# Six-axis industrial robot arm, 24 kg

**Who needs it, and why**
- A firm that rents robot cells to small factories for handling and welding.
- Units move from site to site by crane. New users program them, and run axes into their ends.

**What it must do**
- Carry 24 kg at a reach of 1,730 mm, measured from the base axis to the wrist centre.
- Bear tool moments of 50, 50 and 30 N m on the fourth, fifth and sixth axes.
- Work all round its base, through a full circle.
- Speeds, one axis moving at a time: 170°/s on the first three axes, 350°/s on the next two, 550°/s on the last.
- Repeat a position within ±0.1 mm.
- Give tool hoses and cables a way at least 45 mm wide to the tool, where they can't snag on the work.

**Hard use**
- After a runaway into an end stop on any of the first three axes, renewing small parts on site puts the arm back to work.
- Worn cables can be changed on site.
- Grinding dust and weld spatter stay out of gears and electrics.

**Limits**
- Mass: 300 kg at most.
- Parked with the forearm level: 1.8 m high and 0.6 m wide at most.
- Volume: 800 a year.

**What it fits**
- Floor plates with four M16 anchors on a 335 mm square, and two 12 mm dowels on a 428 mm circle, at 50° and 230° from straight ahead.
- Tools with the bolt circle and dowel of ISO 9409-1-80-6-M8.
- Our cabinets: 200 V three-phase servo amplifiers, 2 kW mean draw.
- Robot safety to ISO 10218-1, together with the cabinet.

# The design

I number the axes J1 to J6 from the floor up.

**1. Links and holding torques**

The lower arm is 760 mm. The forearm runs 795 mm forward and 200 mm above J3, so it counts √(795² + 200²) = 820. With J2 set 150 ahead of J1, the reach is 150 + 760 + 820 = 1,730 mm. Moving 200 mm of length into the lower arm would raise the parked height from 1,587 to 1,787 mm, almost the limit.

The payload weighs 235 N. Stretched out, with the tool at its moment limit:
- J2 holds 235 × 1.58 + 50 = 421 N m of payload. I estimate 750 more for the arm itself, against 1,220 rated.
- J3 holds 235 × 0.82 + 50 = 243 N m. I estimate 170 more, against 412 rated.

J2 is close to its rating and J3 is at it, so weight beyond the elbow matters most.

**2. Each main motor sits on its own joint**

A J3 motor at the shoulder, working through a parallel rod, would take 10 kg off the elbow. That saves J2 only 10 × 9.81 × 0.76 = 75 N m, and adds a rod and its bearings to wear. So J1, J2 and J3 each get a motor in line with a cycloidal reducer, whose own bearings carry the joint.

| Axis | Motor × ratio, before losses | Rated |
|---|---|---|
| J1 | 8.3 × 120 = 996 N m | 845 |
| J2 | 12 × 120 = 1,440 N m | 1,220 |
| J3 | 8.3 × 125 = 1,038 N m | 412, set by the reducer |

The elbow casing is aluminium, so hardened washers spread the load of its eight M10 carrier screws. At 40 kN each they hold 8 × 40 × 0.15 × 0.044 = 2.1 kN m by friction, against a peak of 1.03.

**3. A full circle that still has an end stop**

A fixed stop 22 mm wide and a turret lug 36 mm wide, meeting at 214 mm radius, would cost 58/214 rad, or 16°. Instead the lug pushes a dog that slides 32 mm either way. Lug and dog need 18 + 11 = 29 mm at the half turn, so the stop comes 3 mm later, at 180.8°.

Behind the dog lies an aluminium tube at each end. I estimate that it folds at 24 kN over 46 mm, which takes 1.1 kJ. The reducer then sees at most 24 × 0.214 = 5.1 kN m, 4.2 times its rating. J2 and J3 stop on solid aluminium pads, which can flatten by 8 mm.

**4. Cables go round J1, not through it**

A hollow reducer would need a bore for conduits of 30 and 22 mm side by side, with the motor beside it on another gear stage. I keep the motor on the axis. The two conduits roll in opposite loops round the pedestal, in a wide drum. The drum's floor, 14 mm thick, carries the pedestal's load out to the feet.

**5. An open way through the wrist**

A J4 motor in line with the forearm would block the tool lines. It lies crosswise and drives through spiral bevels (30:48) and a hollow 50:1 strain wave reducer, together 80:1. A 50 mm passage runs through to the tool.

J5 and J6 motors are 120 mm long, and on their joints they would stick out from both sides of the fork. They sit in the forearm's bridge instead, and belts in the legs drive strain wave reducers at the tip.

For J6, a reducer round the passage would be as large as J4's, 128 mm, and the fork is 118 mm wide inside. A bevel pair of 32 and 40 teeth turns the corner instead. Its play would reach the tool undivided, so the pinion is shimmed 0.45 mm past tight mesh and the fork's legs spring the teeth together, with about 330 N by estimate.

The J6 pinion reacts on J5, which must hold 50 + 30/1.25 = 74 N m, and I estimate 2 more for the head's own weight. With 26 teeth on its reducer's pulley J5 would be rated 75, 1 too few. So the pulley has 28, for 75 × 28/26 = 81 N m, and the reducer is rated 82.

**6. Iron below, aluminium above**

Base, turret and lower arm are ductile iron, for stiffness where weight costs less torque. The lower arm is 127 × 93 mm at its waist: a cored box, with the conduit's channel let into its outer side. Elbow casing, forearm and wrist head are A356, because J2 and J3 have no torque to spare for iron there.

**7. The harness is a wear part**

The encoder cables are 5.5 mm thick and want a bend radius of about 7.5 × 5.5 = 41 mm. At the ends of J1 to J3 I estimate 43 to 49 mm. That suits the cables, but is far tighter than usual for their 30 mm conduit. Before release its maker must confirm that bend, or a more supple conduit must be found. Round J4 a thinner data pair and four loose wires replace each such cable, with no bend radius to spare, so the life of that loop is still to be tested.

**Making 800 a year**
- *Links, housings and shaped covers:* sand castings. Cores give closed boxes and cable rooms without welding. They ask for at least 1° of draft, and mostly 2 to 3 mm of stock on machined faces.
- *Gear seats:* the motor-side and carrier seats of each main joint are ground in one setting, because the input gear has no bearing of its own.
- *Flat covers, sheet plates and most shims:* laser-cut.
- *Battery box and J1 stop tubes:* sawn from tube.
- *Roll shaft, tool flange, motor plates, bearing cap, seal sleeve, stop pads, liners and pulleys:* turned; seal tracks and bearing journals are ground.
- *J1 dog:* milled 42CrMo4, hardened, because it slides and takes the blow.
- *Bought:* motors with brakes and absolute encoders, reducers, ground bevel sets, bearings, belts, seals and plugs. The J4 reducer is made to order for its 57 mm bore.

**Assembly**
1. Fit the J1 reducer, dog and tubes to the base. Lower the turret on, then add its motor.
2. Screw the J2 and J3 reducers into the lower arm on the bench. Hang it on the turret, then the casing on it.
3. Build roll shaft, J4 reducer and bearing as one unit, slide it into the barrel, and close it with the gear housing.
4. Screw on the forearm. Set the head in the fork and enter both wrist reducers from outside.
5. Draw the J6 gears into mesh with the side covers off. The fork must open by 0.35 to 0.45 mm; if not, change the shim.
6. Fit belts and harnesses, close the covers, fill grease and oil, and master the axes with gauge pins.

**Service**
- Covers open onto the harness, which parts at plugs in the elbow.
- Check the fork's opening at each grease change, since tooth wear lowers the preload.
- Three M12 threads on the turret take lifting eyes or a shipping bracket. The arm's centre of mass can lie above them, so the pose for lifting is still to be tested. On eyes alone it could tip over, so before release a bracket must lock the arm and take the hook above its centre of mass; its strength is still to be worked out.

**Check against the brief**
- *Reach:* met, 1,730 mm.
- *24 kg:* missed by estimate. At full stretch J2 needs about 1,170 of 1,220 N m, and J3 about 413, just above its 412. The arm can't be sold for 24 kg until the forearm has lost at least a kilo, and more if weighed parts still put J3 above 412 or J2 above 1,220. Half a metre out, each kilo saves 9.81 × 0.5 = 5 N m, but it may cost stiffness.
- *Tool moments:* J4 and J6 met on rating, with 69 N m for 50 and 41 for 30. J5 isn't shown: with both moments at once it needs about 76 N m against 81, and 5 N m is too little to spare on estimates. Before release the head must be weighed, the drive's losses worked out and that torque tested. The J4 reducer's maker must confirm its unit.
- *Full circle:* met, ±180°.
- *Speeds:* met by gearing: 190°/s or more on J1 to J3 for 170, 410 on J4 and 381 on J5 for 350, 620 on J6 for 550. J5 also turns the J6 motor. Both at full speed could ask 5,167 + 2,540 = 7,707 rpm of a 6,000 rpm motor. Its 30:24 belt also turns the J6 reducer faster than the motor, and greased units of that size usually allow 6,500 rpm. So in that move the controller must slow both axes until the motor keeps within 6,500 × 24/30 = 5,200.
- *±0.1 mm:* to be tested.
- *Tool lines:* width met, 50 mm for 45. Snagging to be tested, as the lines are open above and below between the fork's legs.
- *Runaway:* J1 missed by estimate: at full stretch the arm brings at least 790 × (197/190)² = 849 J, scaled from J2's figure below, and at peak torque the motor adds 2,000 × 46/214 = 430 J while the tube folds. That makes 1.28 kJ against the tube's 1.1. Before release J1 needs tubes that take more, by a longer stroke or by as much more force as its reducer allows, still to be worked out and tested. J2 and J3 missed: the pads can be renewed, but the reducers may be overloaded and need inspection. J2's 790 J put about 790/0.008 = 99 kN on its pad, and J3's 204 J at least 204/0.008 = 26 kN. The reducers' own bearings must react most of that. Before release both joints need stops that crush over a longer stroke, still to be worked out from what these bearings and J1's allow, and tested; it may cost some travel.
- *Cable change on site:* to be tested.
- *Dust and spatter:* to be tested; lip seals, O-rings and covers are in place.
- *Mass:* met, 268 kg of 300.
- *Parked size:* met, 1,587 mm high of 1,800 and 499 wide of 600.
- *Moving by crane:* missed until the lifting bracket is worked out.
- *Floor plate:* met, with four 18 mm holes for M16 on a 335 mm square, and two reamed 12 mm holes on a 428 mm circle at 50° and 230°.
- *Tool bolt circle and dowel:* met, with six M8 threads and an 8 mm dowel hole on an 80 mm circle. Tools centre on a 62 mm boss, because the passage takes the bore.
- *Supply:* 200 V met; mean draw to be tested.
- *ISO 10218-1:* to be tested with the cabinet.
- *800 a year:* to be tested. The processes suit it, but capacity is still to be planned.

One more limit: J2 at peak torque can tilt J1's bearing beyond what I estimate it allows. So the controller holds J2 to 2,600 N m in every pose.

Four changes aren't in the model yet: it still has the heavier forearm, the 1.1 kJ tubes of J1 and the solid J2 and J3 pads, and it lacks the lifting bracket.

design.py (build123d, millimetres) builds the pieces and their assembly, and ends with product, the parts list, where each made piece names the folder of its shop programs. Its other words: bodies: what moves as one, the first standing still; joins: how the copies of a body hold; joints: a tree, each at 0 in the pose drawn; stops: copies that meet at the end of a range; couples: gears, screws, belts and cables; followers: pushed along until they touch; order: each copy with the way it comes from, and how far; show: about six seconds of the product at work; stands: false if it is held, hung or bolted down; mounted: what a wall, door or bench holds; pushed: stays until it is moved on; yearly: how many are made in a year; spec: the ratings, loads, sizes and flows of such a product; drives: what moves each axis; tools: tool points with their payload; unit: two parts of one bought reducer or screw; harnesses: wires and cables with their ends, holds and runs, cut to length. Part 1 of 5:

FILE: design.py
"""Six-axis hollow-wrist robot arm: 24 kg payload, 1,730 mm reach."""

import functools
import math
from typing import NamedTuple

from build123d import *


# ---- Axes
SHOULDER_X, SHOULDER_Z = 150, 505
ARM_LENGTH = 760
ELBOW_RISE = 200
FOREARM_LENGTH = 795
FLANGE_X = 100
SHOULDER = Pos(SHOULDER_X, 0, SHOULDER_Z)
ELBOW = SHOULDER * Pos(0, 0, ARM_LENGTH)
WRIST = ELBOW * Pos(FOREARM_LENGTH, 0, ELBOW_RISE)

# ---- Shop standards
DRAFT = 1
STOCK = 3  # on cast faces that are machined
LEAD_IN = 0.8
PLAY = 0.02  # off the diameter of a pilot: h7 in an H7 seat
MILL_PLAY = 0.12  # more, where a seat is too wide for the boring head and centres no gear; those that do are ground
SOFT_GRIP = 0.3  # on the diameter of seals, grommets and push-in fittings
BEARING_GRIP, SEAT_GRIP = 0.03, 0.06  # interference of a bearing ring on a ground journal, and in aluminium
DOWEL_GRIP = {5: 0.016, 6: 0.016, 8: 0.02}  # p6, which is tight in any H7 hole
DIAMOND_LAND, DIAMOND_FLANK = {5: 1, 8: 1.6}, 30  # a dowel beside a reducer's pilot only clocks: its head is relieved to two lands, after DIN 6321 C
CARRIER_DOWEL_ANGLE, WAVE_DOWEL_ANGLE = 27.5, 90
KEY_ROOM = 0.3
SHIM_T = 0.5  # nominal; each shim is picked at assembly, to set a gear on its cone or to clamp a bearing
ZERO_D = 12  # a gauge pin through the "zero" holes of two links masters the axis between them
GLIDE_T = 0.3
DRILL_POINT = 140
PITCH = {3: 0.5, 4: 0.7, 5: 0.8, 6: 1, 8: 1.25, 10: 1.5, 12: 1.75, 16: 1.5}  # M16 x 1.5: cable glands, EN 60423
CLEARANCE = {3: 3.4, 4: 4.5, 5: 5.5, 6: 6.6, 8: 9, 10: 11, 12: 13.5}
COUNTERBORE = {4: 7.5, 5: 9.5, 6: 10.5, 10: 17.5, 12: 20}
COUNTERSINK = {3: 6.72, 4: 8.96}  # ISO 10642
CAP_HEAD = {3: (5.5, 2.5), 4: (7, 3), 5: (8.5, 4), 6: (10, 5), 8: (13, 6), 10: (16, 8), 12: (18, 10)}  # ISO 4762: head, key
WAY = {"+x": (1, 0, 0), "-x": (-1, 0, 0), "+y": (0, 1, 0), "-y": (0, -1, 0), "+z": (0, 0, 1), "-z": (0, 0, -1)}
CENTRE = [(0, 0)]


class Holes(NamedTuple):
    """Like holes in the face that looks toward `face` and lies `at` that coordinate."""

    face: str
    at: float
    spots: list  # the other two coordinates, in the order x, y, z
    d: float
    depth: float
    kind: str = "drill"  # drill, tap, ream, or bore: flat-bottomed
    through: bool = False
    counterbore: tuple = ()  # diameter, depth
    countersink: float = 0


def circle_of(pcd, angles, centre=(0, 0), first=0):
    """Spots on a pitch circle; `angles` is a list, or a number of even steps."""
    angles = [first + 360 * k / angles for k in range(angles)] if isinstance(angles, int) else angles
    return [(centre[0] + pcd / 2 * math.cos(math.radians(a)), centre[1] + pcd / 2 * math.sin(math.radians(a))) for a in angles]


def toward(spot, length, angle):
    return circle_of(2 * length, [angle], spot)[0]


def spin(spot, angle):
    return tuple(Vector(spot).rotate(Axis.Z, angle))[:2]


def corners_of(u0, u1, v0, v1, *radius):
    return [(u0, v0, *radius), (u1, v0, *radius), (u1, v1, *radius), (u0, v1, *radius)]


def both_sides(corners):
    """Half an outline, and its mirror image about v = 0."""
    return corners + [(u, -v, *radius) for u, v, *radius in corners[::-1]]


def pointed(u0, u1, v0, v1, point):
    """A label's outline, pointed at both ends of u."""
    return [(u0, (v0 + v1) / 2), (u0 + point, v0), (u1 - point, v0), (u1, (v0 + v1) / 2), (u1 - point, v1), (u0 + point, v1)]


def seat(face, at, d, depth, centre=(0, 0)):
    """A bore that locates something, with its lead-in."""
    return Holes(face, at, [centre], d, depth, "bore", countersink=d + 2 * LEAD_IN)


def passing(holes, thickness, **more):
    """Clearance holes through a piece of that thickness which lies on tapped holes."""
    return Holes(holes.face, holes.at + thickness * sum(WAY[holes.face]), holes.spots, CLEARANCE[holes.d], thickness, through=True, **more)


# ---- Servo motors: the flange face is z = 0 and the shaft points to +z
class Frame(NamedTuple):
    square: float
    notch: float
    flange: float
    corner_d: float
    pilot_d: float
    pilot: float
    pcd: float
    screw: int
    shaft_d: float
    shoulder: float
    shaft: float
    key: tuple  # DIN 6885: width, height, length, depth in the shaft
    end_screw: int
    rotor_d: float
    brake: float
    encoder: float


FRAME_130 = Frame(128, 26, 12, 165, 110, 6, 145, 8, 24, 8, 45, (8, 7, 28, 4), 6, 64, 26, 46)
FRAME_60 = Frame(60, 11, 6, 80, 50, 3, 70, 5, 14, 6, 26, (5, 5, 16, 3), 5, 30, 34, 24)
STATOR_1500, STATOR_2500, STATOR_400 = 95, 150, 62  # lengths
POWER_SOCKET_X, POWER_SOCKET_BACK = -74, 17  # ahead of the stator's rear face
POWER_ELBOW, ENCODER_ELBOW = (23, 27, 40), (12, 20, 28)  # angled plugs: thread, out to the cable's axis, along it
PLUG_THREAD = 6
ENCODER_SOCKET = Holes("-x", -50, [(0, -34)], ENCODER_ELBOW[0], PLUG_THREAD + 2, "bore")
SMALL_SOCKET_X, SMALL_SOCKET_Y, SMALL_SOCKET_Z = -30, 8, -12


# ---- Cycloidal reducers: the carrier's face is z = 0, the motor lies toward -z
class Cycloid(NamedTuple):
    carrier_d: float
    carrier_spots: list
    carrier_screw: int
    body_d: float
    flange_d: float
    flange_from: float
    flange_to: float
    case_spots: list
    case_screw: int
    spigot_d: float
    spigot_to: float
    length: float
    face_ring: float  # bores of the two O-rings
    spigot_ring: float
    dowel_spots: list = []


RV_125 = Cycloid(160, circle_of(130, [q + a for q in range(0, 360, 90) for a in (-24, 0, 24)]), 12, 182, 221, 30, 54, circle_of(202, 12, first=15), 10, 186, 72, 80, 75, 181)
RV_42 = Cycloid(118, circle_of(88, 8, first=5), 10, 130, 159, 24, 44, circle_of(146, 12, first=15), 6, 133, 60, 65, 60, 128, circle_of(88, [CARRIER_DOWEL_ANGLE]))
CARRIER_DOWEL, CARRIER_WASHER = (8, 24), (10.5, 20, 2)
MOTOR_TO_CARRIER = 42
CARRIER_PILOT = 6
INPUT_GEAR_D, INPUT_HUB_D, INPUT_HUB_END, INPUT_GEAR_END = 24, 38, 52, 77  # from the motor's face
O_RING_CORD, O_RING_GROOVE, SPIGOT_RING_AT = 3, 2.4, 8
MOTOR_PLATE_D, MOTOR_PLATE_T, PLATE_PILOT_D, PLATE_PILOT, PLATE_BORE = 170, 12, 70, 9, 48
RING_ROOM, ELBOW_MOTOR_RING = 2 * O_RING_CORD + 2, 50  # an O-ring's groove is so much wider than its bore
VENT_HOLE = Holes("-x", -MOTOR_PLATE_D / 2, [(0, 6.5)], 6, 8, "tap")
VENT_WAY = VENT_HOLE._replace(d=5, depth=31, kind="drill")
MOTOR_PLATE_HOLES = Holes("-z", 0, circle_of(FRAME_130.pcd, 4, first=45), CLEARANCE[8], MOTOR_PLATE_T, through=True)

# ---- Base: origin on the floor, on J1
FOOT_HALF, FOOT_TOP, BASE_UNDERSIDE, FOOT_PAD_FROM, DATUM = 187.5, 26, 4, 100, 200
ANCHOR_HALF, LOCATING_SPOTS = 167.5, circle_of(428, [50, 230])
DRUM = [(0, BASE_UNDERSIDE), (194.5, BASE_UNDERSIDE), (191.5, 161), (187, 161), (186.5, 166.5), (0, 166.5)]
BOX_REAR, BOX_TOP, BOX_WALL = -315, 141, 8
BOX_HALF, BOX_BLEND = 145, 35  # across
BOX_MOUTH = corners_of(-112, 112, 22, 122, 12)
DRUM_FLOOR, DRUM_ROOM_R, PEDESTAL_R, PEDESTAL_WALL = 18, 184, 113, 10  # the floor carries the pedestal, and so the whole arm, out to the feet
DRUM_WALL = [(DRUM_ROOM_R + 2, DRUM_FLOOR), (DRUM_ROOM_R - 1, 145)]
J1_MOTOR_Z, J1_MOTOR_TURN = 287, 50
J1_CARRIER_Z = J1_MOTOR_Z - MOTOR_TO_CARRIER
PEDESTAL_TOP = J1_CARRIER_Z - RV_125.flange_to
SUMP_FLOOR, SUMP_WALL = J1_CARRIER_Z - RV_125.length - 5, 12
EARTH_BOSS_R = 6  # slim enough to freeze with the floor
GREASE_WINDOW, GREASE_WINDOW_D = (-30, 70), 40  # through the pedestal, for the J1 grease hose
BATTERY_SEAT, BATTERY_X, BATTERY_BOX, BATTERY_WALL, BATTERY_CORNER = 145, -287.5, (55, 130, 60.5), 2, 6
BATTERY_LID, LID_T = corners_of(-315, -249, -65, 65, 6), 3
BOARD_SIZE, BOARD_T, SPACER_LENGTH = (46, 96), 1.6, 10
BOARD_SPOTS = corners_of(-18.5, 18.5, -43.5, 43.5)
BOARD_Y, BOARD_HOLE_D = -6, 3.2
CELL_HOLDERS, HOLDER_HOLES, HOLDER_HOLE_D = [(-9.5, 16), (9.5, 16)], [(6, -2.75), (-6, -49.25)], 2.65  # from each AA holder's plus pin
SPACER_HOLE, PILLAR_HOLE, SPACER_STUD = Holes("+z", SPACER_LENGTH, CENTRE, 3, 6, "tap"), Holes("+z", 60, CENTRE, 4, 8, "tap"), 6
SPACER_FLATS = {3: 5.5, 4: 7, 5: 8}
PILLAR_SPOTS = [(BATTERY_X + 21.25 * side, -58.75 * side) for side in (1, -1)]  # they fill two corners of the box and end short of it, so the lid clamps it
BOX_CEILING = BOX_TOP - BOX_WALL
# The stop of J1: the turret's lug slides a dog along a greased channel, onto a tube at either end. A runaway folds that up, at 24 kN over 46, and it is renewed
DOG_X, DOG_SEAT, DOG_TRAVEL, DOG_PLAY = -240, 138, 32, 0.4
DOG_LENGTH, DOG_NOSE, DOG_NOSE_WIDTH, DOG_STEP = 48, 43, 22, 9.5
BUFFER_D, BUFFER_WALL, BUFFER_LENGTH, BUFFER_HOLE_AT = 20, 2, 70, 9  # the first fold starts at the screw's hole
DOG_T, DOG_TOP = BUFFER_D - DOG_PLAY, DOG_SEAT + BUFFER_D
DOG_OUTLINE = both_sides([(-BUFFER_D / 2, DOG_LENGTH / 2, 1), (BUFFER_D / 2, DOG_LENGTH / 2, 1), (BUFFER_D / 2, DOG_NOSE_WIDTH / 2, 6), (DOG_NOSE, DOG_NOSE_WIDTH / 2, 3)])
DOG_WAY, DOG_WAY_END, DOG_RELIEF = BUFFER_D + DOG_PLAY, DOG_LENGTH / 2 + DOG_TRAVEL + BUFFER_LENGTH, 6
DOG_WALLS = both_sides([(-261, 142, 4), (-222, 142, 4), (-222, DOG_WAY_END - STOCK, 3), (-247, DOG_WAY_END - STOCK, 3)])
DOG_PLINTH, DOG_PLINTH_TOP, DOG_BED = corners_of(-233, -210, -60, 60, 5), 146, corners_of(-264, -216, -BOX_HALF, BOX_HALF)
DOG_COVER, DOG_COVER_T = corners_of(-259, -230, -136, 136, 3), 2
ENCODER_CABLE_D, DATA_PAIR_D, BRANCH_D, BATTERY_LEAD_D = 5.5, 2.2, 9, 9  # the branch is the bundle that crosses J4
CONDUIT_BORE, CONDUIT_D = 22, 30  # two fifths full, and the thickest that bends over the whole of J2 and J3
TURRET_CONDUIT_BORE, TURRET_CONDUIT_D = 16, 22  # the leads of the J1 and J2 motors cross J1 in a loop of their own, the other way round
J1_CONDUITS = {1: CONDUIT_D, -1: TURRET_CONDUIT_D}  # by the side of y on which each loop lies
CLIP_T, CLIP_WIDTH, CLIP_EAR = 2, 14, 9  # the screw stands CLIP_EAR beside the bundle
LOOP_R, LOOP_CLIP_ANGLE = 160, 158
LOOP_ENDS = both_sides([toward((0, 0), LOOP_R, LOOP_CLIP_ANGLE)])
LOOP_SCREWS = [toward((0, 0), LOOP_R - d / 2 - CLIP_EAR, side * LOOP_CLIP_ANGLE) for side, d in J1_CONDUITS.items()]
J1_LOOP = [(125, 36), (90, 36), (55, 38), (27, 66), (17, 115), (27, 164), (55, 192), (90, 195), (125, 198)]  # a rolling loop, in a conduit that carries its upper leg: angle, z
FLOOR_GLIDE, FLOOR_GLIDE_T, FLOOR_GLIDE_GAP = (125, 175), 1.5, 164  # radii; the gap clears the clips
DRUM_GLIDE = [tuple(low + (high - low) * share for low, high in zip(*DRUM_WALL)) for share in (0.09, 0.97)], -GLIDE_T, -132, 132
PEDESTAL_GLIDE = [(PEDESTAL_R + 1, z) for z in (DRUM_FLOOR + 11, 140)], GLIDE_T, -150, 175
BASE_HOLES = {
    "anchors": Holes("-z", 0, corners_of(-ANCHOR_HALF, ANCHOR_HALF, -ANCHOR_HALF, ANCHOR_HALF), 18, FOOT_TOP, through=True),  # for M16 anchors
    "locating": Holes("-z", 0, LOCATING_SPOTS, ZERO_D, FOOT_TOP, "ream", True),  # for the floor plate's dowels; the first is also the zero of J1
    "grease": Holes("-z", SUMP_FLOOR - SUMP_WALL, CENTRE, 10, SUMP_WALL, "tap", True),
    "earth": Holes("-x", BOX_REAR + 30, [(104, 32)], 5, 10, "tap"),
    "reducer seat": seat("+z", PEDESTAL_TOP, RV_125.spigot_d + MILL_PLAY, 20),
    "reducer": Holes("+z", PEDESTAL_TOP, RV_125.case_spots, RV_125.case_screw, 20, "tap"),
    "clip": Holes("+z", DRUM_FLOOR, LOOP_SCREWS, 6, DRUM_FLOOR - BASE_UNDERSIDE, "tap", True),
    "dog cover": Holes("+z", DOG_TOP, [(-254.8, y) for y in (-75, -25, 25, 75)], 4, 8, "tap"),
    "buffers": Holes("+z", DOG_SEAT, both_sides([(DOG_X, DOG_WAY_END - BUFFER_HOLE_AT)]), 4, 9, "tap"),
    "pillars": Holes("+z", BATTERY_SEAT, PILLAR_SPOTS, 4, 7.5, "tap"),
    "spacers": Holes("+z", BATTERY_SEAT, [(BATTERY_X + x, BOARD_Y + y) for x, y in BOARD_SPOTS], 3, 7.5, "tap"),
    "battery lead": Holes("+z", BATTERY_SEAT, [(BATTERY_X + 12, 52)], 14, BATTERY_SEAT - BOX_CEILING, through=True),
    "plate": Holes("-x", BOX_REAR, [(y, z) for y in (-122, 0, 122) for z in (13, 131)], 5, 10, "tap"),
}
LID_HOLES = Holes("+z", BATTERY_SEAT + BATTERY_BOX[2] + LID_T, BASE_HOLES["pillars"].spots, CLEARANCE[4], LID_T, through=True, countersink=COUNTERSINK[4])
BUFFER_HOLE = Holes("+x", BUFFER_D / 2, [(0, BUFFER_HOLE_AT)], CLEARANCE[4], BUFFER_D, through=True)

# ---- Connector plate
PLATE_OUTLINE, PLATE_T = corners_of(-131, 131, 6, 138, 6), 5
PLATE_FACE = BOX_REAR - PLATE_T
SOCKET_SPOTS = [(y, 68) for y in (-56, 0, 56)]  # power of J1 to J3, power of J4 to J6, encoders
SOCKET_CUTOUT, SOCKET_SCREWS = (35, 66), corners_of(-16, 16, -41.5, 41.5)  # size 10B bulkhead housing, EN 175301-801
SOCKET_DEPTH, SOCKET_PINS = 16, [(5 * (k % 6) - 12.5, 24 - 8 * (k // 6)) for k in range(42)]
MODULE_PINS = [(-10, 3), (0, 3), (10, 3), (-12, -4), (-4, -4), (4, -4), (12, -4)]  # three of 40 A and four of 10 A
POWER_PINS = [(u, row + v) for row in (15, 0, -15) for u, v in MODULE_PINS] + [(0, 28), (0, -28)]  # three modules, and the frame's two earth contacts
AIR_INLET, GREASE_INLET, AIR_FITTING_D, EARTH_SPOT = (96, 109), (-96, 109), 12, (92, 50)  # across
AIR_THREAD, GLAND_THREAD, FITTING_HEIGHT, AIR_WASHER = 22, 10, 14, (13, 37, 3)
LOCK_WASHER_T, EARTH_LUG_T = 0.6, 0.8
PLATE_HOLES = {
    "sockets": Holes("-x", PLATE_FACE, [(y + u, z + v) for y, z in SOCKET_SPOTS for u, v in SOCKET_SCREWS], 4, PLATE_T, "tap", True),
    "air": Holes("-x", PLATE_FACE, [AIR_INLET], AIR_FITTING_D + 0.5, PLATE_T, through=True),
    "grease": Holes("-x", PLATE_FACE, [GREASE_INLET], AIR_FITTING_D + 0.5, PLATE_T, through=True),
    "earth": Holes("+x", BOX_REAR, [EARTH_SPOT], 5, PLATE_T, "tap", True),
}

# ---- Turret: origin on the floor, on J1
RIM_UNDERSIDE, DECK_TOP, TUB_TOP, TUB_FLOOR, TURRET_WALL = 170, 287, 283, 206, 10
RIM = [(0, RIM_UNDERSIDE), (228, RIM_UNDERSIDE), (227.5, 188, 3), (190, 188, 14), (189, 222, 16), (0, 222)]
RIM_TAIL = [(-160, -159), (-240, -72, 60), (-240, 72, 60), (-160, 159)]
STOP_LUG_X, STOP_LUG, STOP_LUG_END, STOP_LUG_ROOT = 214, (26.5, 36, 13), 149, 4  # across
DECK = [(191.5, -80, 20), (191.5, 55, 30), (138, 132, 25), (-10, 132, 60), (-105, 116, 30), (-165, 156, 16), (-226, 80, 100), (-226, -75, 100), (-176, -140, 30), (140, -140, 30)]
GUARD_Y, GUARD_T, TROUGH_UNDERSIDE, TROUGH_FLOOR = -260, 5, 212, 221  # across
TROUGH = [(-214, -92, 3), (-116, GUARD_Y - STOCK - 1, 8), (120, GUARD_Y - STOCK - 1, 8), (120, -92, 3)]
TUB_MOUTH = [(-104, 100, 8), (-162, 138, 10), (-212, 74, 80), (-212, -70, 80), (-108, -248, 15), (106, -248, 8), (106, -150, 8), (-104, -150, 20)]
TUB_LID = [(-42, 100, 10), (-80, 128, 10), (-112, 124, 20), (-164, 153, 14), (-224, 79, 100), (-224, -74, 100), (-116, -259, 8), (0, -259, 6), (0, -146, 6), (-45, -146, 6), (-45, -181, 22), (-92, -181, 22), (-92, 31, 20)]
GUARD = [(-118, 215, 14), (120, 215, 14), (136, 294, 8), (48, 323, 20), (4, 294, 15), (-50, 294, 10), (-60, 288, 10), (-118, 288, 3)]
CARRIER_Y = -110  # of J2 and J3
MOTOR_Y = CARRIER_Y + MOTOR_TO_CARRIER
CHEEK_INNER, CHEEK_MID, CHEEK_FACE, CHEEK_FOOT_FACE, WELL_LIP = -90, -104, -116, -130, -76
CHEEK_R, HUB_RELIEF_R, WELL_R = 130, 150, 105
CHEEK_FOOT = [(-80, 278), (186, 278)]
CHEEK_BEVEL, CHEEK_LABEL = [(258, CHEEK_FACE, 440), (128, CHEEK_FOOT_FACE, 278), (186, -108, 278)], pointed(-43, 23, 319, 339, 8)
ZERO_LUG, ZERO_SPOT = [(108, 610), (206, 610), (206, 621.5), (195, 627, 10), (195, 665, 4), (121, 665, 4), (121, 631.5, 10), (108, 627.5)], (163, 650)
CHEEK_BOSS, CHEEK_BOSS_SIZE, CHEEK_BOSS_TURN = (44, 367), 35, -35
# The stops of J2 and J3: a soft aluminium pad lies in a saddle at each end of a cast rib. A runaway flattens it by 8, and it is renewed; its spigot only keeps it in place
PAD_D, PAD_LENGTH, PAD_PLAY, PAD_SPIGOT, PAD_GRIP, SADDLE_DEPTH = 22, 26, 0.1, (10, 12), 0.04, 5
J2_STOPS, J2_STOP_R, STRIKER_SIDES = (-106, 157), 139, (-23, 45)  # where the sides of the arm's lug meet the pads
J2_PAD_ANGLES = [(math.degrees(math.acos((x + math.copysign(PAD_D / 2, x)) / J2_STOP_R)) - stop) % 360 for x, stop in zip(STRIKER_SIDES, J2_STOPS)]
J2_STOP_SPOTS, J2_RIB, J2_RIB_TOP = circle_of(2 * J2_STOP_R, J2_PAD_ANGLES, (SHOULDER_X, SHOULDER_Z)), (126, 155), -140
WEB_X, WEB_T = 107, 16  # the web that braces the cheek
WEB_TOE, WEB_KNEE, WEB_KNEE_R = 68, 460, 80  # its slope runs on over the lower wall of the motor's well, which spreads its load
WELL_MOUTH_D = MOTOR_PLATE_D + 12
BUTTRESS, COVE_R = [(90, 280), (140, 280), (230, 388), (150, 470), (90, 470)], 88
LIFT_BOSS_D, LIFT_TOP, LIFT_UNDERSIDE = 36, 296, 272
LIFT_EARS, LIFT_DECK_SPOT = [((-68, -158), 90), ((165, 110), 180), ((165, -122), 180)], (-20, 108)  # spot, way to its root
WELL_NOTCH_D = 26  # room for the key at the J2 vent
SIDE_PAD, SIDE_SEAT, SIDE_PAD_Y = corners_of(-10, 122, 124, 138, 3), corners_of(-22, 134, 236, 300), 134
TURRET_CLIP_SEAT = 184
CONDUIT_START, CONDUIT_LEAN, CONDUIT_SEAT, CLIP_RIB = (103, 290), 20, -214, 12
CLIP_BLOCK = [(40, 216), (112, 216), (124, 292, 6), (48, 316, 10)]
HOOD_FROM, HOOD_LENGTH, HOOD_TURN, HOOD_WIDTH, HOOD_TOP, HOOD_WALL, TUB_LID_T = (-133, 21), 104, 54, 46, 333, 5, 5
GROMMET_D, GROMMET_BORE, HOOD_SLOT, HOOD_SLOT_ENDS = 24, 15, 18, (-10, 26)  # the slot lets the cover down over the laid harness
VENT_NOTCH, VENT_NOTCH_AT, VENT_NOTCH_FLOOR = (44, 22, 8), toward((0, 0), 96, J1_MOTOR_TURN), 276  # room for the key at the J1 vent
TURRET_HOLES = {
    "J1 carrier seat": seat("-z", J1_CARRIER_Z - CARRIER_PILOT, RV_125.carrier_d, CARRIER_PILOT),
    "J1 plate recess": Holes("+z", DECK_TOP, CENTRE, MOTOR_PLATE_D + 2, MOTOR_PLATE_T, "bore"),
    "J1 ring": Holes("+z", J1_MOTOR_Z - MOTOR_PLATE_T, CENTRE, PLATE_PILOT_D + RING_ROOM, O_RING_GROOVE, "bore"),
    "J1 pilot": seat("+z", J1_MOTOR_Z - MOTOR_PLATE_T - O_RING_GROOVE, PLATE_PILOT_D, 28.5),
    "J1 carrier": Holes("+z", J1_MOTOR_Z - MOTOR_PLATE_T, [spin(s, J1_MOTOR_TURN) for s in RV_125.carrier_spots], CLEARANCE[12], 30, through=True, counterbore=(COUNTERBORE[12], 13)),
    "J1 motor": Holes("+z", J1_MOTOR_Z - MOTOR_PLATE_T, circle_of(FRAME_130.pcd, 4, first=45 + J1_MOTOR_TURN), 8, 19, "tap"),
    "J2 carrier seat": seat("-y", CHEEK_FACE, RV_125.carrier_d, CARRIER_PILOT, (SHOULDER_X, SHOULDER_Z)),
    "J2 plate recess": Holes("+y", WELL_LIP, [(SHOULDER_X, SHOULDER_Z)], MOTOR_PLATE_D + 8, 4, "bore"),
    "J2 ring": Holes("+y", MOTOR_Y - MOTOR_PLATE_T, [(SHOULDER_X, SHOULDER_Z)], PLATE_PILOT_D + RING_ROOM, O_RING_GROOVE, "bore"),
    "J2 pilot": seat("+y", MOTOR_Y - MOTOR_PLATE_T - O_RING_GROOVE, PLATE_PILOT_D, 28.5, (SHOULDER_X, SHOULDER_Z)),
    "J2 carrier": Holes("+y", MOTOR_Y - MOTOR_PLATE_T, [(SHOULDER_X + x, SHOULDER_Z + z) for x, z in RV_125.carrier_spots], CLEARANCE[12], 30, through=True, counterbore=(COUNTERBORE[12], 13)),
    "J2 motor": Holes("+y", MOTOR_Y - MOTOR_PLATE_T, circle_of(FRAME_130.pcd, 4, (SHOULDER_X, SHOULDER_Z), 45), 8, 19, "tap"),
    "J1 zero": Holes("-z", RIM_UNDERSIDE, LOCATING_SPOTS[:1], ZERO_D, 18, "ream", True),
    "J2 zero": Holes("+y", CHEEK_INNER + 3, [ZERO_SPOT], ZERO_D, 26, "ream", True),
    "saddles": Holes("-y", J2_RIB_TOP, J2_STOP_SPOTS, PAD_D, PAD_LENGTH, "bore"),
    "stops": Holes("-y", J2_RIB_TOP + PAD_LENGTH, J2_STOP_SPOTS, PAD_SPIGOT[0], 32, "ream", True),  # through, as they bolt the cheek down for milling
    "lifting ears": Holes("+z", LIFT_TOP, [spot for spot, _ in LIFT_EARS[:2]], 12, LIFT_TOP - LIFT_UNDERSIDE, "tap", True),  # for eyebolts DIN 580 or the shipping bracket
    "lifting boss": Holes("+z", LIFT_TOP, [LIFT_DECK_SPOT], 12, 22, "tap"),
    "fixture": Holes("-z", RIM_UNDERSIDE, circle_of(428, [-12, 20, 60, 85, 120]), 8.5, 18, through=True),
    "side pad": Holes("+y", SIDE_PAD_Y, corners_of(13, 105, 246, 276), 6, 6, "tap"),
    "lid": Holes("+z", TUB_TOP, [(-163, 144), (-218, 45), (-218, -45), (-112, -252), (-70, -254), (-98, -110)], 5, 16, "tap"),
    "guard": Holes("-y", GUARD_Y, [(-83, 271), (112, 228)], 6, 13, "tap"),
    "conduit clip": Holes("-y", CONDUIT_SEAT, [toward(CONDUIT_START, CONDUIT_D / 2 + CLIP_EAR, 180 - CONDUIT_LEAN)], 6, CLIP_RIB, "tap", True),
    "trunk clip": Holes("+z", TURRET_CLIP_SEAT, LOOP_SCREWS, 6, 12, "tap", True),
}

# ---- Lower arm: origin on J2
ARM_PARTING, SKIRT_Y, ARM_WALL = -174, -120, 9
LOWER_HUB_R, LOWER_HUB_FACE, UPPER_HUB_R, UPPER_HUB_FACE, HUB_ROUND = 123, -206, 86, -196, 20
ARM_COVER_Y, ARM_COVER_T, CHANNEL_FLOOR, ARM_CLIP_SEAT = -241, 3, -194, -196
ARM_ROWS = [  # z, rear x, front x, outer y, inner y
    (22, -112, 112, -208, -148), (57, -107, 103, -214, -148), (95, -100, 88, -220, -148), (145, -98, 70, -229, -148),
    (195, -98, 55, -238, -148), (245, -98, 43, -244, -148), (295, -98, 35, -244, -148), (345, -98, 30, -244, -148),
    (395, -98, 29, -244, -148), (445, -98, 29, -244, -146), (495, -98, 29, -244, -144), (545, -95, 32, -244, -142),
    (595, -87, 40, -234, -140), (645, -79, 49, -222, -138), (695, -76, 63, -210, -136), (740, -78, 76, -199, -134),
]
ARM_ROUNDS = (8, 22)  # outer and inner corners
ARM_CHANNEL = [(-87, 10), (-67, 108, 40), (-78, 135, 20), (-78, 230, 20), (-70, 250, 20), (-70, 530, 100), (-54, 605, 100), (-50, 750),
               (42, 750), (14, 605, 200), (0, 530, 100), (0, 330, 200), (4, 240, 8), (27, 236, 12), (46, 135, 30), (48, 112, 30), (85, 10)]
ARM_WINDOWS = [[(-74, 126, 12), (42, 126, 12), (22, 231, 12), (-74, 228, 12)], [(-62, 552, 10), (0, 552, 10), (10, 604, 10), (-51, 604, 10)]]
ARM_ROOM = [(-86, 126, 15), (58, 126, 15), (32, 245, 300), (18, 345, 300), (18, 520, 200), (34, 655, 15), (-66, 655, 15), (-86, 520, 200)]
ARM_COVER = [(-78, 243, 12), (21, 248, 12), (13, 345, 300), (13, 543, 12), (-84, 550, 12), (-87, 345, 300)]
ARM_CLIPS = [((-25, 268), -6), ((-34, 400), -3)]  # spot, lean
ARM_LUGS = [  # the flared foot and its y, the lug and its y, the top
    ([(-79, 98), (76, 98), (34, 244), (-79, 244)], -156, corners_of(*STRIKER_SIDES, 104, 188), -142, -133),
    ([(-84, 566), (8, 530), (42, 690), (-68, 700)], -149, [(-65, 605), (-23, 593), (0, 679), (-42, 690)], -131, -126),
]
J2_STRIKER = corners_of(*STRIKER_SIDES, 104, 145, 3)
J3_STOPS, J3_STOP_R, J3_STRIKER_ENDS = (162, -88), 99, (212, 270)  # the two ends of a sector on the upper hub meet the pads on the casing
J3_PAD_ANGLES = sorted((end - stop - math.copysign(math.degrees(math.asin(PAD_D / 2 / J3_STOP_R)), stop)) % 360 for end, stop in zip(J3_STRIKER_ENDS, J3_STOPS))
CASING_ZERO = (-34, -124)
ZERO_SLOTS = [((ZERO_SPOT[0] - SHOULDER_X, ZERO_SPOT[1] - SHOULDER_Z), 90, -139), ((CASING_ZERO[0], ARM_LENGTH + CASING_ZERO[1]), -105.3, -130)]  # gauge pin's spot, way out, floor
ZERO_SLOT_LENGTH = 66
ARM_SCALLOPS, WINDOW_BOSS = [(-134, -6), (134, -6)], corners_of(-2, 38, 116, 177, 12)
ARM_BOSSES = [(-78, 482), (6, 473), (-70, 255), (15, 263)]
ARM_HOLES = {
    "J2 skirt": Holes("+y", SKIRT_Y, CENTRE, RV_125.flange_d + 3, SKIRT_Y - CARRIER_Y + RV_125.flange_to, "bore"),
    "J2 seat": seat("+y", CARRIER_Y - RV_125.flange_to, RV_125.spigot_d + MILL_PLAY, 20),
    "J2 case": Holes("+y", CARRIER_Y - RV_125.flange_to, RV_125.case_spots, RV_125.case_screw, 20, "tap"),
    "J3 skirt": Holes("+y", SKIRT_Y, [(0, ARM_LENGTH)], RV_42.flange_d + 1, SKIRT_Y - CARRIER_Y + RV_42.flange_to, "bore"),
    "J3 seat": seat("+y", CARRIER_Y - RV_42.flange_to, RV_42.spigot_d + MILL_PLAY, 18, (0, ARM_LENGTH)),
    "J3 case": Holes("+y", CARRIER_Y - RV_42.flange_to, [(x, ARM_LENGTH + z) for x, z in RV_42.case_spots], RV_42.case_screw, 13, "tap"),
    "J2 grease": Holes("-y", LOWER_HUB_FACE, [(-52, -30)], 10, 12, "tap", True),
    "J3 grease": Holes("-y", UPPER_HUB_FACE, [(0, ARM_LENGTH + 39)], 10, 12, "tap", True),
    "cover": Holes("-y", ARM_COVER_Y, [(-77, 330), (7, 345), (-77, 510), (6.5, 510)], 4, 10, "tap"),
    "clips": Holes("-y", ARM_CLIP_SEAT, [toward(spot, CONDUIT_D / 2 + CLIP_EAR, 180 - lean) for spot, lean in ARM_CLIPS], 6, 11, "tap", True),
}
ARM_COVER_HOLES = passing(ARM_HOLES["cover"], ARM_COVER_T, countersink=COUNTERSINK[4])

# ---- Elbow casing: origin on J3
CASING_PLATE = [(-111, 81, 62), (-111, -30, 80), (-58, -104, 92), (38, -104, 100), (102, -47, 80), (102, 81, 70)]
CASING_SHELF = [(-115, 81, 2), (-115, -15, 2), (-40, -15), (-40, 81)]
CASING_LUG = [(-48, -85), (-58, -134, 4), (-14, -145, 4), (-2, -95)]
BARREL_R, BARREL_FROM, BARREL_TO, BARREL_ROOM_R = 77.5, 147, 295, 70
BARREL_ROOM = (186, 270)
BEHIND_BARREL = [(110, 110), (128, 110), (BARREL_FROM - 1.5, 120.5), (BARREL_FROM - 1.5, 300), (110, 300)]
BARREL_GLIDE = [(BARREL_ROOM_R, BARREL_ROOM[0] + 5), (BARREL_ROOM_R, BARREL_ROOM[1] - 5)], -GLIDE_T, -68, 128
NECK_ROWS = [  # x, bottom z, top z, near y, far y
    (62, -82, 79, -112, 30), (105, -45, 90, -110, 30), (150, -6, 122, -98, 32), (195, 34, 150, -80, 38),
    (240, 74, 168, -60, 40), (270, 100, 176, -43, 35), (292, 119, 180, -28, 28),
]
NECK_ROUND, NECK_BLEND, MOTOR_BAY = 22, 10, corners_of(-104, 104, -104, 104, 72)
BAY_BLEND = 10  # the neck runs into the motor's plate without a notch
NECK_ROOM = [(112, 0, 8), (134, 0, 8), (218, 76, 10), (226, 150), (188, 150), (188, 118, 10), (150, 100, 10), (112, 76, 8)]
GLAND_PAD, GLAND_Y = [(105, -2, 5), (150, -2, 5), (210, 52, 5), (210, 94, 12), (122, 94, 5), (105, 76, 5)], 42
GLAND_WINDOW, NECK_WALL = [(117, 12, 6), (143, 12, 6), (196, 60, 6), (196, 80, 6), (130, 80, 6), (117, 66, 6)], 20  # the plug pairs of J3 lie behind it
OVAL_PAD = corners_of(113, 153, 28, 54, 12)
BARREL_PAD, BARREL_LABEL = corners_of(275, 293, 150, 250, 4), [corner[::-1] for corner in pointed(150, 250, 149, 191, 22)]
TOP_BOSSES = [(x, y) for x in (168, 238) for y in (-32, 32)]
DOME_Y, DOME_FLANGE_T, DOME_TOP, DOME_WALL = -81, 6, -150, 5
DOME_FLANGE = [(147, 113, 22), (289, 113, 58), (289, 271, 52), (147, 271, 30)]
DOME_FOOT = [(157, 123, 18), (278, 123, 48), (278, 260, 42), (157, 260, 24)]
DOME_CROWN = [(161, 127, 18), (256, 127, 42), (256, 243, 38), (161, 243, 22)]
WINDOW = corners_of(171, 266, 130, 252, 16)
SPOUT_MOUTH, SPOUT_WAY, SPOUT_D, SPOUT_BORE, SPOUT_LENGTH = (146, -160, 114), (-17, -10, -15), 54, 44, 62
SPOUT_FACET = (193, DOME_TOP, 155), (17, -30, 15)  # a flat leads from the crown up onto the spout: its foot and its normal
DOME_GROMMET, DOME_GROMMET_D, DOME_GROMMET_BORE = (159, -112, 222), 18, 9.5
WRIST_CLIP, WRIST_CLIP_SEAT = (193, 170), -66
ROLL_BEARING, ROLL_SEAL = (100, 125, 13), (110, 125, 7)  # 6820; its outer ring floats in a plain bore, as the reducer's bearing takes the thrust
J4_FLANGE_T, J4_BODY_D, J4_PILOT_D, J4_OUTPUT, J4_BORE, J4_INPUT_D, J4_PCD = 14, 128, 110, 38, 57, 76, 142
J4_CASE_SPOTS = circle_of(J4_PCD, 8)
J4_HOUSING_ANGLES = [30, 105, 255, 330]
J4_HOUSING_SPOTS = circle_of(J4_PCD, J4_HOUSING_ANGLES)
J4_OUTPUT_SPOTS = circle_of(112, 8, first=22.5)
J4_WHEEL_SPOTS = circle_of(67, 6)
J4_ZERO_R = 70
MOTOR_SEAT_FLOOR = MOTOR_Y - FRAME_130.pilot - 1
J3_STOP_SPOTS, J3_RIB, J3_RIB_TOP = circle_of(2 * J3_STOP_R, J3_PAD_ANGLES), (88, 112), -132
ELBOW_VENT = Rot(0, 17, 0)  # leans forward, between two carrier screws
ELBOW_VENT_HOLE = Holes("+z", 86, [(0, -92)], 10, 12, "tap")
ELBOW_VENT_WAY = ELBOW_VENT_HOLE._replace(d=8.5, depth=63, kind="drill", through=True)
CASING_HOLES = {
    "carrier seat": seat("-y", CHEEK_FACE, RV_42.carrier_d, CARRIER_PILOT),
    "motor seat": seat("+y", MOTOR_Y, FRAME_130.pilot_d, MOTOR_Y - MOTOR_SEAT_FLOOR),
    "motor ring": Holes("+y", MOTOR_SEAT_FLOOR, CENTRE, ELBOW_MOTOR_RING + RING_ROOM - 1, O_RING_GROOVE - 1, "bore"),
    "shaft way": Holes("+y", MOTOR_SEAT_FLOOR, CENTRE, PLATE_BORE, MOTOR_SEAT_FLOOR - CARRIER_Y + 1, "bore"),
    "carrier": Holes("+y", MOTOR_SEAT_FLOOR, RV_42.carrier_spots, CLEARANCE[10], MOTOR_SEAT_FLOOR - CARRIER_Y, through=True, counterbore=(CARRIER_WASHER[1] + 1, 13)),
    "dowels": Holes("-y", CARRIER_Y, RV_42.dowel_spots, CARRIER_DOWEL[0], CARRIER_DOWEL[1] / 2, "ream"),
    "saddles": Holes("-y", J3_RIB_TOP, J3_STOP_SPOTS, PAD_D, PAD_LENGTH, "bore"),
    "stops": Holes("-y", J3_RIB_TOP + PAD_LENGTH, J3_STOP_SPOTS, PAD_SPIGOT[0], PAD_SPIGOT[1] + 1, "ream"),
    "motor": Holes("+y", MOTOR_Y, circle_of(FRAME_130.pcd, 4, first=45), 8, 21, "tap"),
    "zero": Holes("+y", MOTOR_Y - 17, [CASING_ZERO], ZERO_D, 27, "ream", True),
    "fixture": Holes("+y", MOTOR_Y + STOCK, [(-98, 0), (86, -46)], 8.5, MOTOR_Y + STOCK - CHEEK_FACE, through=True),
    "gland plate": Holes("+y", GLAND_Y, [(112, 5), (176, 31), (202, 86), (117, 78)], 4, 10, "tap"),
    "reducer seat": seat("-x", BARREL_FROM, J4_BODY_D + MILL_PLAY, 40, (0, ELBOW_RISE)),
    "reducer": Holes("-x", BARREL_FROM, [(y, ELBOW_RISE + z) for y, z in J4_CASE_SPOTS], 5, 14, "tap"),
    "bearing seat": seat("+x", BARREL_TO, ROLL_BEARING[1], BARREL_TO - BARREL_ROOM[1], (0, ELBOW_RISE)),
    "J4 zero": Holes("+x", BARREL_TO, [(0, ELBOW_RISE - J4_ZERO_R)], 6, 10, "ream"),
    "dome": Holes("-y", DOME_Y, [(152, 163), (196, 118), (284, 190), (196, 266)], 4, 10, "tap"),
    "clip": Holes("-y", WRIST_CLIP_SEAT, [(WRIST_CLIP[0] - BRANCH_D / 2 - CLIP_EAR, WRIST_CLIP[1])], 4, 15, "tap", True),
    "equipment": Holes("+z", ELBOW_RISE + 81, TOP_BOSSES, 6, 10, "tap"),
}
GLAND_PLATE_HOLES = {
    "glands": Holes("+y", GLAND_Y + PLATE_T, [(183, 66), (127, 22)], 16, PLATE_T, "tap", True),
    "air": Holes("+y", GLAND_Y + PLATE_T, [(144, 54)], AIR_FITTING_D + 0.5, PLATE_T, through=True),
}

# ---- J4 gear housing: origin where the J4 axis meets its motor's
J4_MOTOR_X, HOUSING_HALF, HOUSING_R, HOUSING_FLANGE_X, HOUSING_WALL = 93, 40, 60, 23, 5
J4_MOTOR_Y = -80
GEAR_CENTRE = ELBOW * Pos(J4_MOTOR_X, 0, ELBOW_RISE)
PASSAGE_D, LINER_SEAL, LINER_SEAT, LINER_MOUTH, LINER_LEAD_IN = 50, (55, 63, 5), 14, 1, 2  # the liner turns with the roll shaft
LINER_D, LINER_SEAL_X = LINER_SEAL[0], -32.5
HOUSING_STEP_X, HOUSING_FACETS = -1, [(20, -54), (30, -54), (50, -36), (60, -16), (60, 16), (50, 36), (30, 54), (20, 54)]
HOUSING_RIB_Z, HOUSING_BOSS_Z = 19, 49
# Bevels and reducer share a bath of 0.15 l of synthetic gear oil, ISO VG 68, into which a gear dips at any tilt of the elbow
HOUSING_LIP_X, HOUSING_MOTOR_WALL, SET_SCREW_Y = 33.5, 16, -58
HOUSING_RING, ROLL_SHAFT_RING, J4_MOTOR_RING, J4_MOTOR_GROOVE = 117, 70, (54, 1.5), (53.5, 57.7, 1.15)  # the O-rings' bores; bore and cord; bore, outside and depth
HOUSING_HOLES = {
    "pilot": seat("+x", HOUSING_HALF, J4_PILOT_D, 4),
    "flange": Holes("-x", HOUSING_FLANGE_X, J4_HOUSING_SPOTS, CLEARANCE[5], HOUSING_HALF - HOUSING_FLANGE_X, through=True, counterbore=(COUNTERBORE[5], 6)),
    "seal seat": seat("+x", LINER_SEAL_X, *LINER_SEAL[1:]),
    "liner way": Holes("+x", LINER_SEAL_X, CENTRE, LINER_D + 1, HOUSING_HALF + LINER_SEAL_X + 1, "bore"),
    "filler": Holes("+z", HOUSING_R + 1, [(0, SET_SCREW_Y)], 10, 33, "tap", True, (12, 3)),  # the key reaches the pinion's set screw through it
    "drain": Holes("-z", -HOUSING_R - 1, [(-12, -24)], 10, 10, "tap", True),
    "motor seat": seat("-y", J4_MOTOR_Y, FRAME_60.pilot_d, HOUSING_MOTOR_WALL + 3),
    "motor": Holes("-y", J4_MOTOR_Y, circle_of(FRAME_60.pcd, 4, first=45), 5, 11, "tap"),
    "vent": Holes("+y", 66, [(11, -12)], 10, 18, "tap", True, (15, 3)),  # near the middle of the side, so it stays above the oil
}

# ---- Roll shaft: z = 0 on the J4 reducer's output
ROOT_X = 298  # the forearm's root face, from J3
ROLL_FROM = BARREL_FROM - J4_FLANGE_T + J4_OUTPUT
ROLL_LENGTH = ROOT_X - ROLL_FROM
ROLL_TUBE_D, ROLL_PILOT, ROLL_FLANGE_D, ROLL_FLANGE_T, ROLL_JOURNAL = 60, 3, 123, 8, 24
ROLL_FLANGE_ROOT, ROLL_COLLAR_ROOT = 5, 1  # radii; the first backs the thin wall over the liner's socket
ROLL_SHOULDER_D, ROLL_COLLAR, SEAL_SLEEVE = 105, ROLL_JOURNAL + 3, 10
ROOT_PCD, ROOT_ANGLES = 80, [0, 40, 140, 180, 225, 270, 315]
ROOT_SPOTS = circle_of(ROOT_PCD, ROOT_ANGLES)

WIRE_WAY, WIRE_WAY_D = (0, 40), 15  # the wrist motors' plugs pass it, and the shaft's end face covers it all round
ROOT_DOWEL, ROOT_DOWEL_SPOTS = (6, 20), circle_of(ROOT_PCD, [247.5])
LINER_LENGTH = 2 * HOUSING_HALF + J4_OUTPUT - ROLL_PILOT + LINER_SEAT
ROLL_LOOP_R, J4_LOOP = 56, [(196, 160), (196, 110), (198, 60), (204, 20), (225, -5), (246, 20), (250, 60)]  # x from J3, angle
ROLL_HOLES = {
    "reducer": Holes("-z", 0, J4_OUTPUT_SPOTS, CLEARANCE[5], ROLL_FLANGE_T, through=True),
    "forearm": Holes("+z", ROLL_LENGTH, ROOT_SPOTS, 6, 15, "tap"),
    "dowel": Holes("+z", ROLL_LENGTH, ROOT_DOWEL_SPOTS, ROOT_DOWEL[0], ROOT_DOWEL[1] / 2, "ream"),
    "wires": Holes("+z", ROLL_LENGTH, [WIRE_WAY], WIRE_WAY_D, ROLL_COLLAR, through=True),
}

# ---- Forearm: origin on J4, in the root face
ROOT = ELBOW * Pos(ROOT_X, 0, ELBOW_RISE)
TIP_X, TIP_R, FOREARM_TOP, LEG_SLOPE, ARCH_R = FOREARM_LENGTH - ROOT_X, 59, 120, 12.8, 185
TIP = (TIP_X, 0)
FORK_HALF, POCKET_FLOOR, LEG_SEAT, COVER_SEAT, RIM_WALL, ROOT_WALL = 59, 63, 75, 100, 10.5, 22
COVER_HEIGHT, COVER_WALL, COVER_LAND, COVER_INSET = 13, 4, 5, 2
TIP_CORNERS = [(*toward(TIP, TIP_R * math.sqrt(2), a - LEG_SLOPE), TIP_R - 1) for a in (-45, 45)]
CROWN = [(224, FOREARM_TOP, 250), (50, FOREARM_TOP, 45)]
ARCH_KNEE = (123, 26, ARCH_R)
NEAR_SIDE = [(3, -17, 28), (82, -17, 40), (168, 16, 150), *TIP_CORNERS, *CROWN, (3, 79, 14)]
FAR_SIDE = [(3, 11, 18), (190, 11, 150), *TIP_CORNERS, *CROWN, (3, 79, 14)]
UNDER_ARCH = [(2, -95, 3), ARCH_KNEE, (300, -14, 3), (300, -95, 3)]
BRIDGE_CEILING, BRIDGE_END = 37, 300
MOTOR_ROOM, MOTOR_ROOM_HALF = [(10, 43, 5), (280, 43, 8), (280, 99, 8), (222, 112, 200), (53, 112, 36), (10, 75, 8)], 52
WIRE_WELL, WIRE_WELL_HALF = corners_of(10, 44, 32, 55, 5), 11  # leads from the wire way up into the motor room
SCREW_INSET = 6
TOP_SCREWS = [(38, 99), (137, 114), (231, 110), (312, 93), (391, 75), (472, 57)]
COVER_SCREWS = {"-y": TOP_SCREWS + [(446, -37), (357, -19), (267, 3), (176, 16), (78, -8), (9, 21)],
                "+y": TOP_SCREWS + [(544, 27), (535, -39), (462, -45), (367, -23), (271, 0), (207, 15), (117, 20), (23, 20)]}
LEG_PADS = [(330, 1), (508, 1), (238, -1), (484, -1)]  # x, on the top or bottom edge
CROWN_PAD = corners_of(68, 92, FOREARM_TOP - 6, FOREARM_TOP + 1.5, 2)

# ---- Wrist belts, HTD 5M
BELT_PITCH, BELT_WIDTH, BELT_BACK, PITCH_LINE = 5, 9, 1.7, 0.57
SMALL_PULLEY, MIDDLE_PULLEY, LARGE_PULLEY, J5_BELT, J6_BELT = 24, 28, 30, 950, 760
GROOVE_WIDTH, GROOVE_DEPTH = 3.4, 2.2
PULLEY_HUB_D, PULLEY_HUB, PULLEY_RIM, PULLEY_LENGTH, PULLEY_LIP, PULLEY_FLANGE_T = 25, 8, 2, 21, 3, 3  # the flange spans the bore, and clamps the pulley on its shaft's shoulder
PULLEY_FLANGE_D = 52
WRIST_MOTOR_Z = 75
J5_CENTRES = (J5_BELT - (SMALL_PULLEY + MIDDLE_PULLEY) * BELT_PITCH / 2) / 2
J6_CENTRES = (J6_BELT - (SMALL_PULLEY + LARGE_PULLEY) * BELT_PITCH / 2) / 2
WRIST_MOTOR_X = {face: TIP_X - math.sqrt(c**2 - WRIST_MOTOR_Z**2) for face, c in (("-y", J5_CENTRES), ("+y", J6_CENTRES))}
SLIDE_T, SLIDE_TRAVEL, SLIDE_WASHER = 5, 5, (5.3, 10, 1)  # a washer bridges each slot
SLIDE_OUTLINE = [(s * u, s * v, 3) for s in (1, -1) for u, v in ((32, -30), (51, -18), (51, 18), (32, 30))]
SLIDE_SLOTS = corners_of(-40, 40, -11, 11)
SLIDE_HOLES = Holes("+z", SLIDE_T, circle_of(FRAME_60.pcd, 4, first=45), 5, SLIDE_T, "tap", True)
WEB_OPENINGS = {"-y": [(60.5, 127.5), (148, 230)], "+y": [(30, 138), (161, 228)]}


# ---- Wrist reducers, strain wave: the output face is z = 0
class Wave(NamedTuple):
    size: int
    cup_d: float
    nose_d: float
    flange_d: float
    flange_t: float
    case_spots: list
    case_screw: int
    output_d: float
    dowel_spots: list = []
    pillar_spots: list = []


WAVE_25 = Wave(25, 63.5, 86, 107, 10, circle_of(96, 10, first=15), 5, 52, circle_of(43, [WAVE_DOWEL_ANGLE]), circle_of(96, [33, -39]))  # J5 also bears the torque of the J6 pinion: 50 + 24 N m at the rated loads
WAVE_20 = Wave(20, 54, 70, 88, 8, circle_of(79, 8, first=22.5), 4, 46)
WAVE = {"-y": WAVE_25, "+y": WAVE_20}
OUTPUT_Y, WAVE_BEARING_END, WAVE_BACK, WAVE_PILOT_D, WAVE_PILOT, WAVE_DOWEL = 43, 15, 45, 18, 3, (5, 14)
WAVE_NOSE, WAVE_OUTPUT_SPOTS = LEG_SEAT - OUTPUT_Y, circle_of(32, 8, first=22.5)
WAVE_OUTPUT_HOLES = Holes("-z", 0, WAVE_OUTPUT_SPOTS, 6, 12, "tap")
TIP_PILLAR_HOLE = Holes("+z", COVER_SEAT - LEG_SEAT - WAVE_25.flange_t, CENTRE, 5, 8, "tap")  # the J5 reducer's flange fills the leg's tip, so pillars on it take the cover's two screws there
TIP_PILLARS = Holes("-y", -COVER_SEAT, [(TIP_X + x, z) for x, z in WAVE_25.pillar_spots], TIP_PILLAR_HOLE.d, TIP_PILLAR_HOLE.depth, "tap")
J5_ZERO_R = 53
ROOT_WASHER, ROOT_SEAT, ROOT_SEAT_D = (6.4, 17, 3), ROOT_WALL - 2, 18
ROOT_SLOT = 6  # each screw's hole is open to the passage, from where a T-slot cutter reaches its seat
FOREARM_HOLES = {
    "pilot": seat("-x", 0, ROLL_TUBE_D, ROLL_PILOT + 1),
    "passage": Holes("-x", ROLL_PILOT + 1, CENTRE, PASSAGE_D, ROOT_WALL - ROLL_PILOT, "bore"),
    **{f"fixture {face}": Holes(face, y, [(22, 56), (265, 56), (265, 86)], 8, POCKET_FLOOR - MOTOR_ROOM_HALF, through=True) for face, y in (("-y", -POCKET_FLOOR), ("+y", POCKET_FLOOR))},
    "wire way": Holes("-x", 0, [WIRE_WAY], WIRE_WAY_D, WIRE_WELL[0][0] + 5, through=True),
    "dowel": Holes("-x", 0, ROOT_DOWEL_SPOTS, ROOT_DOWEL[0], ROOT_DOWEL[1] / 2 + 1, "ream"),
    "J4 zero": Holes("-x", 0, [(0, -J4_ZERO_R)], 6, 30, "ream", True),
    "J5 zero": Holes("+y", COVER_SEAT, [(TIP_X + J5_ZERO_R, 0)], 6, COVER_SEAT - FORK_HALF, "ream", True),
    "root": Holes("-x", 0, ROOT_SPOTS, CLEARANCE[6], ROOT_WALL, through=True),
}


# ---- Bevel gears with stub teeth, each on a shim: the cones' apex is the origin, the body lies toward -z
class Bevel(NamedTuple):
    teeth: int
    mate: int
    backlash: float  # this gear's half of it, at the heel
    spiral: float


BEVEL_MODULE, BEVEL_FACE, PRESSURE_ANGLE, ADDENDUM, DEDENDUM = 2, 10, 20, 1.6, 2.4
J4_PINION, J4_WHEEL = Bevel(30, 48, 0.04, -35), Bevel(48, 30, 0.04, 35)  # they run at up to 17 m/s: a ground spiral set from a gear maker, in oil
# The J6 pair follows its reducer, so it runs on both flanks, in grease: full teeth, and straight, so that their thrust is small and the same both ways
J6_PINION, J6_WHEEL = Bevel(32, 40, 0, 0), Bevel(40, 32, 0, 0)
J6_PRELOAD = 0.45  # the pinion is shimmed, and drawn, so far past tight mesh: the legs of the fork spring apart, and keep pressing the teeth home
J4_WHEEL_SEAT, J4_WHEEL_BORE, J4_PINION_BACK, J4_PINION_HUB_D = 37, 60, 52, 30
BEARING_X = 66  # the tool flange's bearing starts here
J4_PINION_END, J4_WHEEL_BACK, J6_PINION_BACK, J6_WHEEL_BACK = (face - SHIM_T for face in (-J4_MOTOR_Y - FRAME_60.shoulder, J4_WHEEL_SEAT, OUTPUT_Y + J6_PRELOAD, BEARING_X))
SET_SCREW_HOLE = Holes("+y", J4_PINION_HUB_D / 2, [(0, SET_SCREW_Y)], 5, 9, "tap", True)
J6_HUB_D, J6_COLLAR, J6_PILOT_D, J6_PILOT = 85, 14, LINER_SEAL[1], 4
WHEEL_SEAL_X = J6_WHEEL_BACK - J6_PILOT - LINER_SEAL[2]  # the seal lies in the wheel, shut in by the tool flange's pilot
J4_UNIT_HOLES = {  # the hollow strain wave reducer: z = 0 is its flange's rear face
    "case": Holes("-z", 0, J4_CASE_SPOTS, CLEARANCE[5], J4_FLANGE_T, through=True, counterbore=(COUNTERBORE[5], 6)),
    "housing": Holes("-z", 0, J4_HOUSING_SPOTS, 5, J4_FLANGE_T, "tap", True),
    "output": Holes("+z", J4_OUTPUT, J4_OUTPUT_SPOTS, 5, 10, "tap"),
    "input": Holes("-z", J4_WHEEL_SEAT - HOUSING_HALF, J4_WHEEL_SPOTS, 3, 9, "tap"),
}

# ---- Wrist head and tool flange: origin at the wrist centre
HEAD_R, EAR_R, HEAD_FROM, HEAD_FACE, CAP_FACE = 64, 50, 45, 87, 94
HEAD_HALF, THROAT_HALF, THROAT_X, GEAR_WALL = FORK_HALF - 2, 25, 18, 5.5
EAR_BEARING, FLANGE_BEARING, FLANGE_SEAL, END_CAP = (70, 90, 10), (80, 96, 8), (95, 107, 5), (45, 4)
HEAD_WASHER, HEAD_WASHER_SEAT = (6.4, 11, 1.6), (11.2, 8.6)  # the seats are sunk through the end cap's way, until the screws clear the liner
END_CAP_SEAT, END_CAP_WAY = THROAT_HALF + 2, END_CAP[0] - 1.7  # grease presses the cap onto this shoulder
GEAR_COLLAR, HEAD_LINER_SPIGOT = 26, 52  # a fixed liner and a lip seal shut the gear room off from the passage
FLANGE_JOURNAL, BEARING_NIP = FLANGE_BEARING[0] - 0.01, 0.15  # h5; the journal is so much shorter than the ring, which the wheel's screws clamp
CAP_SPIGOT_D, CAP_LIP_D = 104, 91
BEARING_END = BEARING_X + FLANGE_BEARING[2]
CAP_FOOT = BEARING_END + SHIM_T
FLANGE_BOSS_D, FLANGE_BODY_X, FLANGE_FACE = 62, 77, 95
FLANGE_SPOTS = circle_of(71, [30, 150, 210, 270, 330])
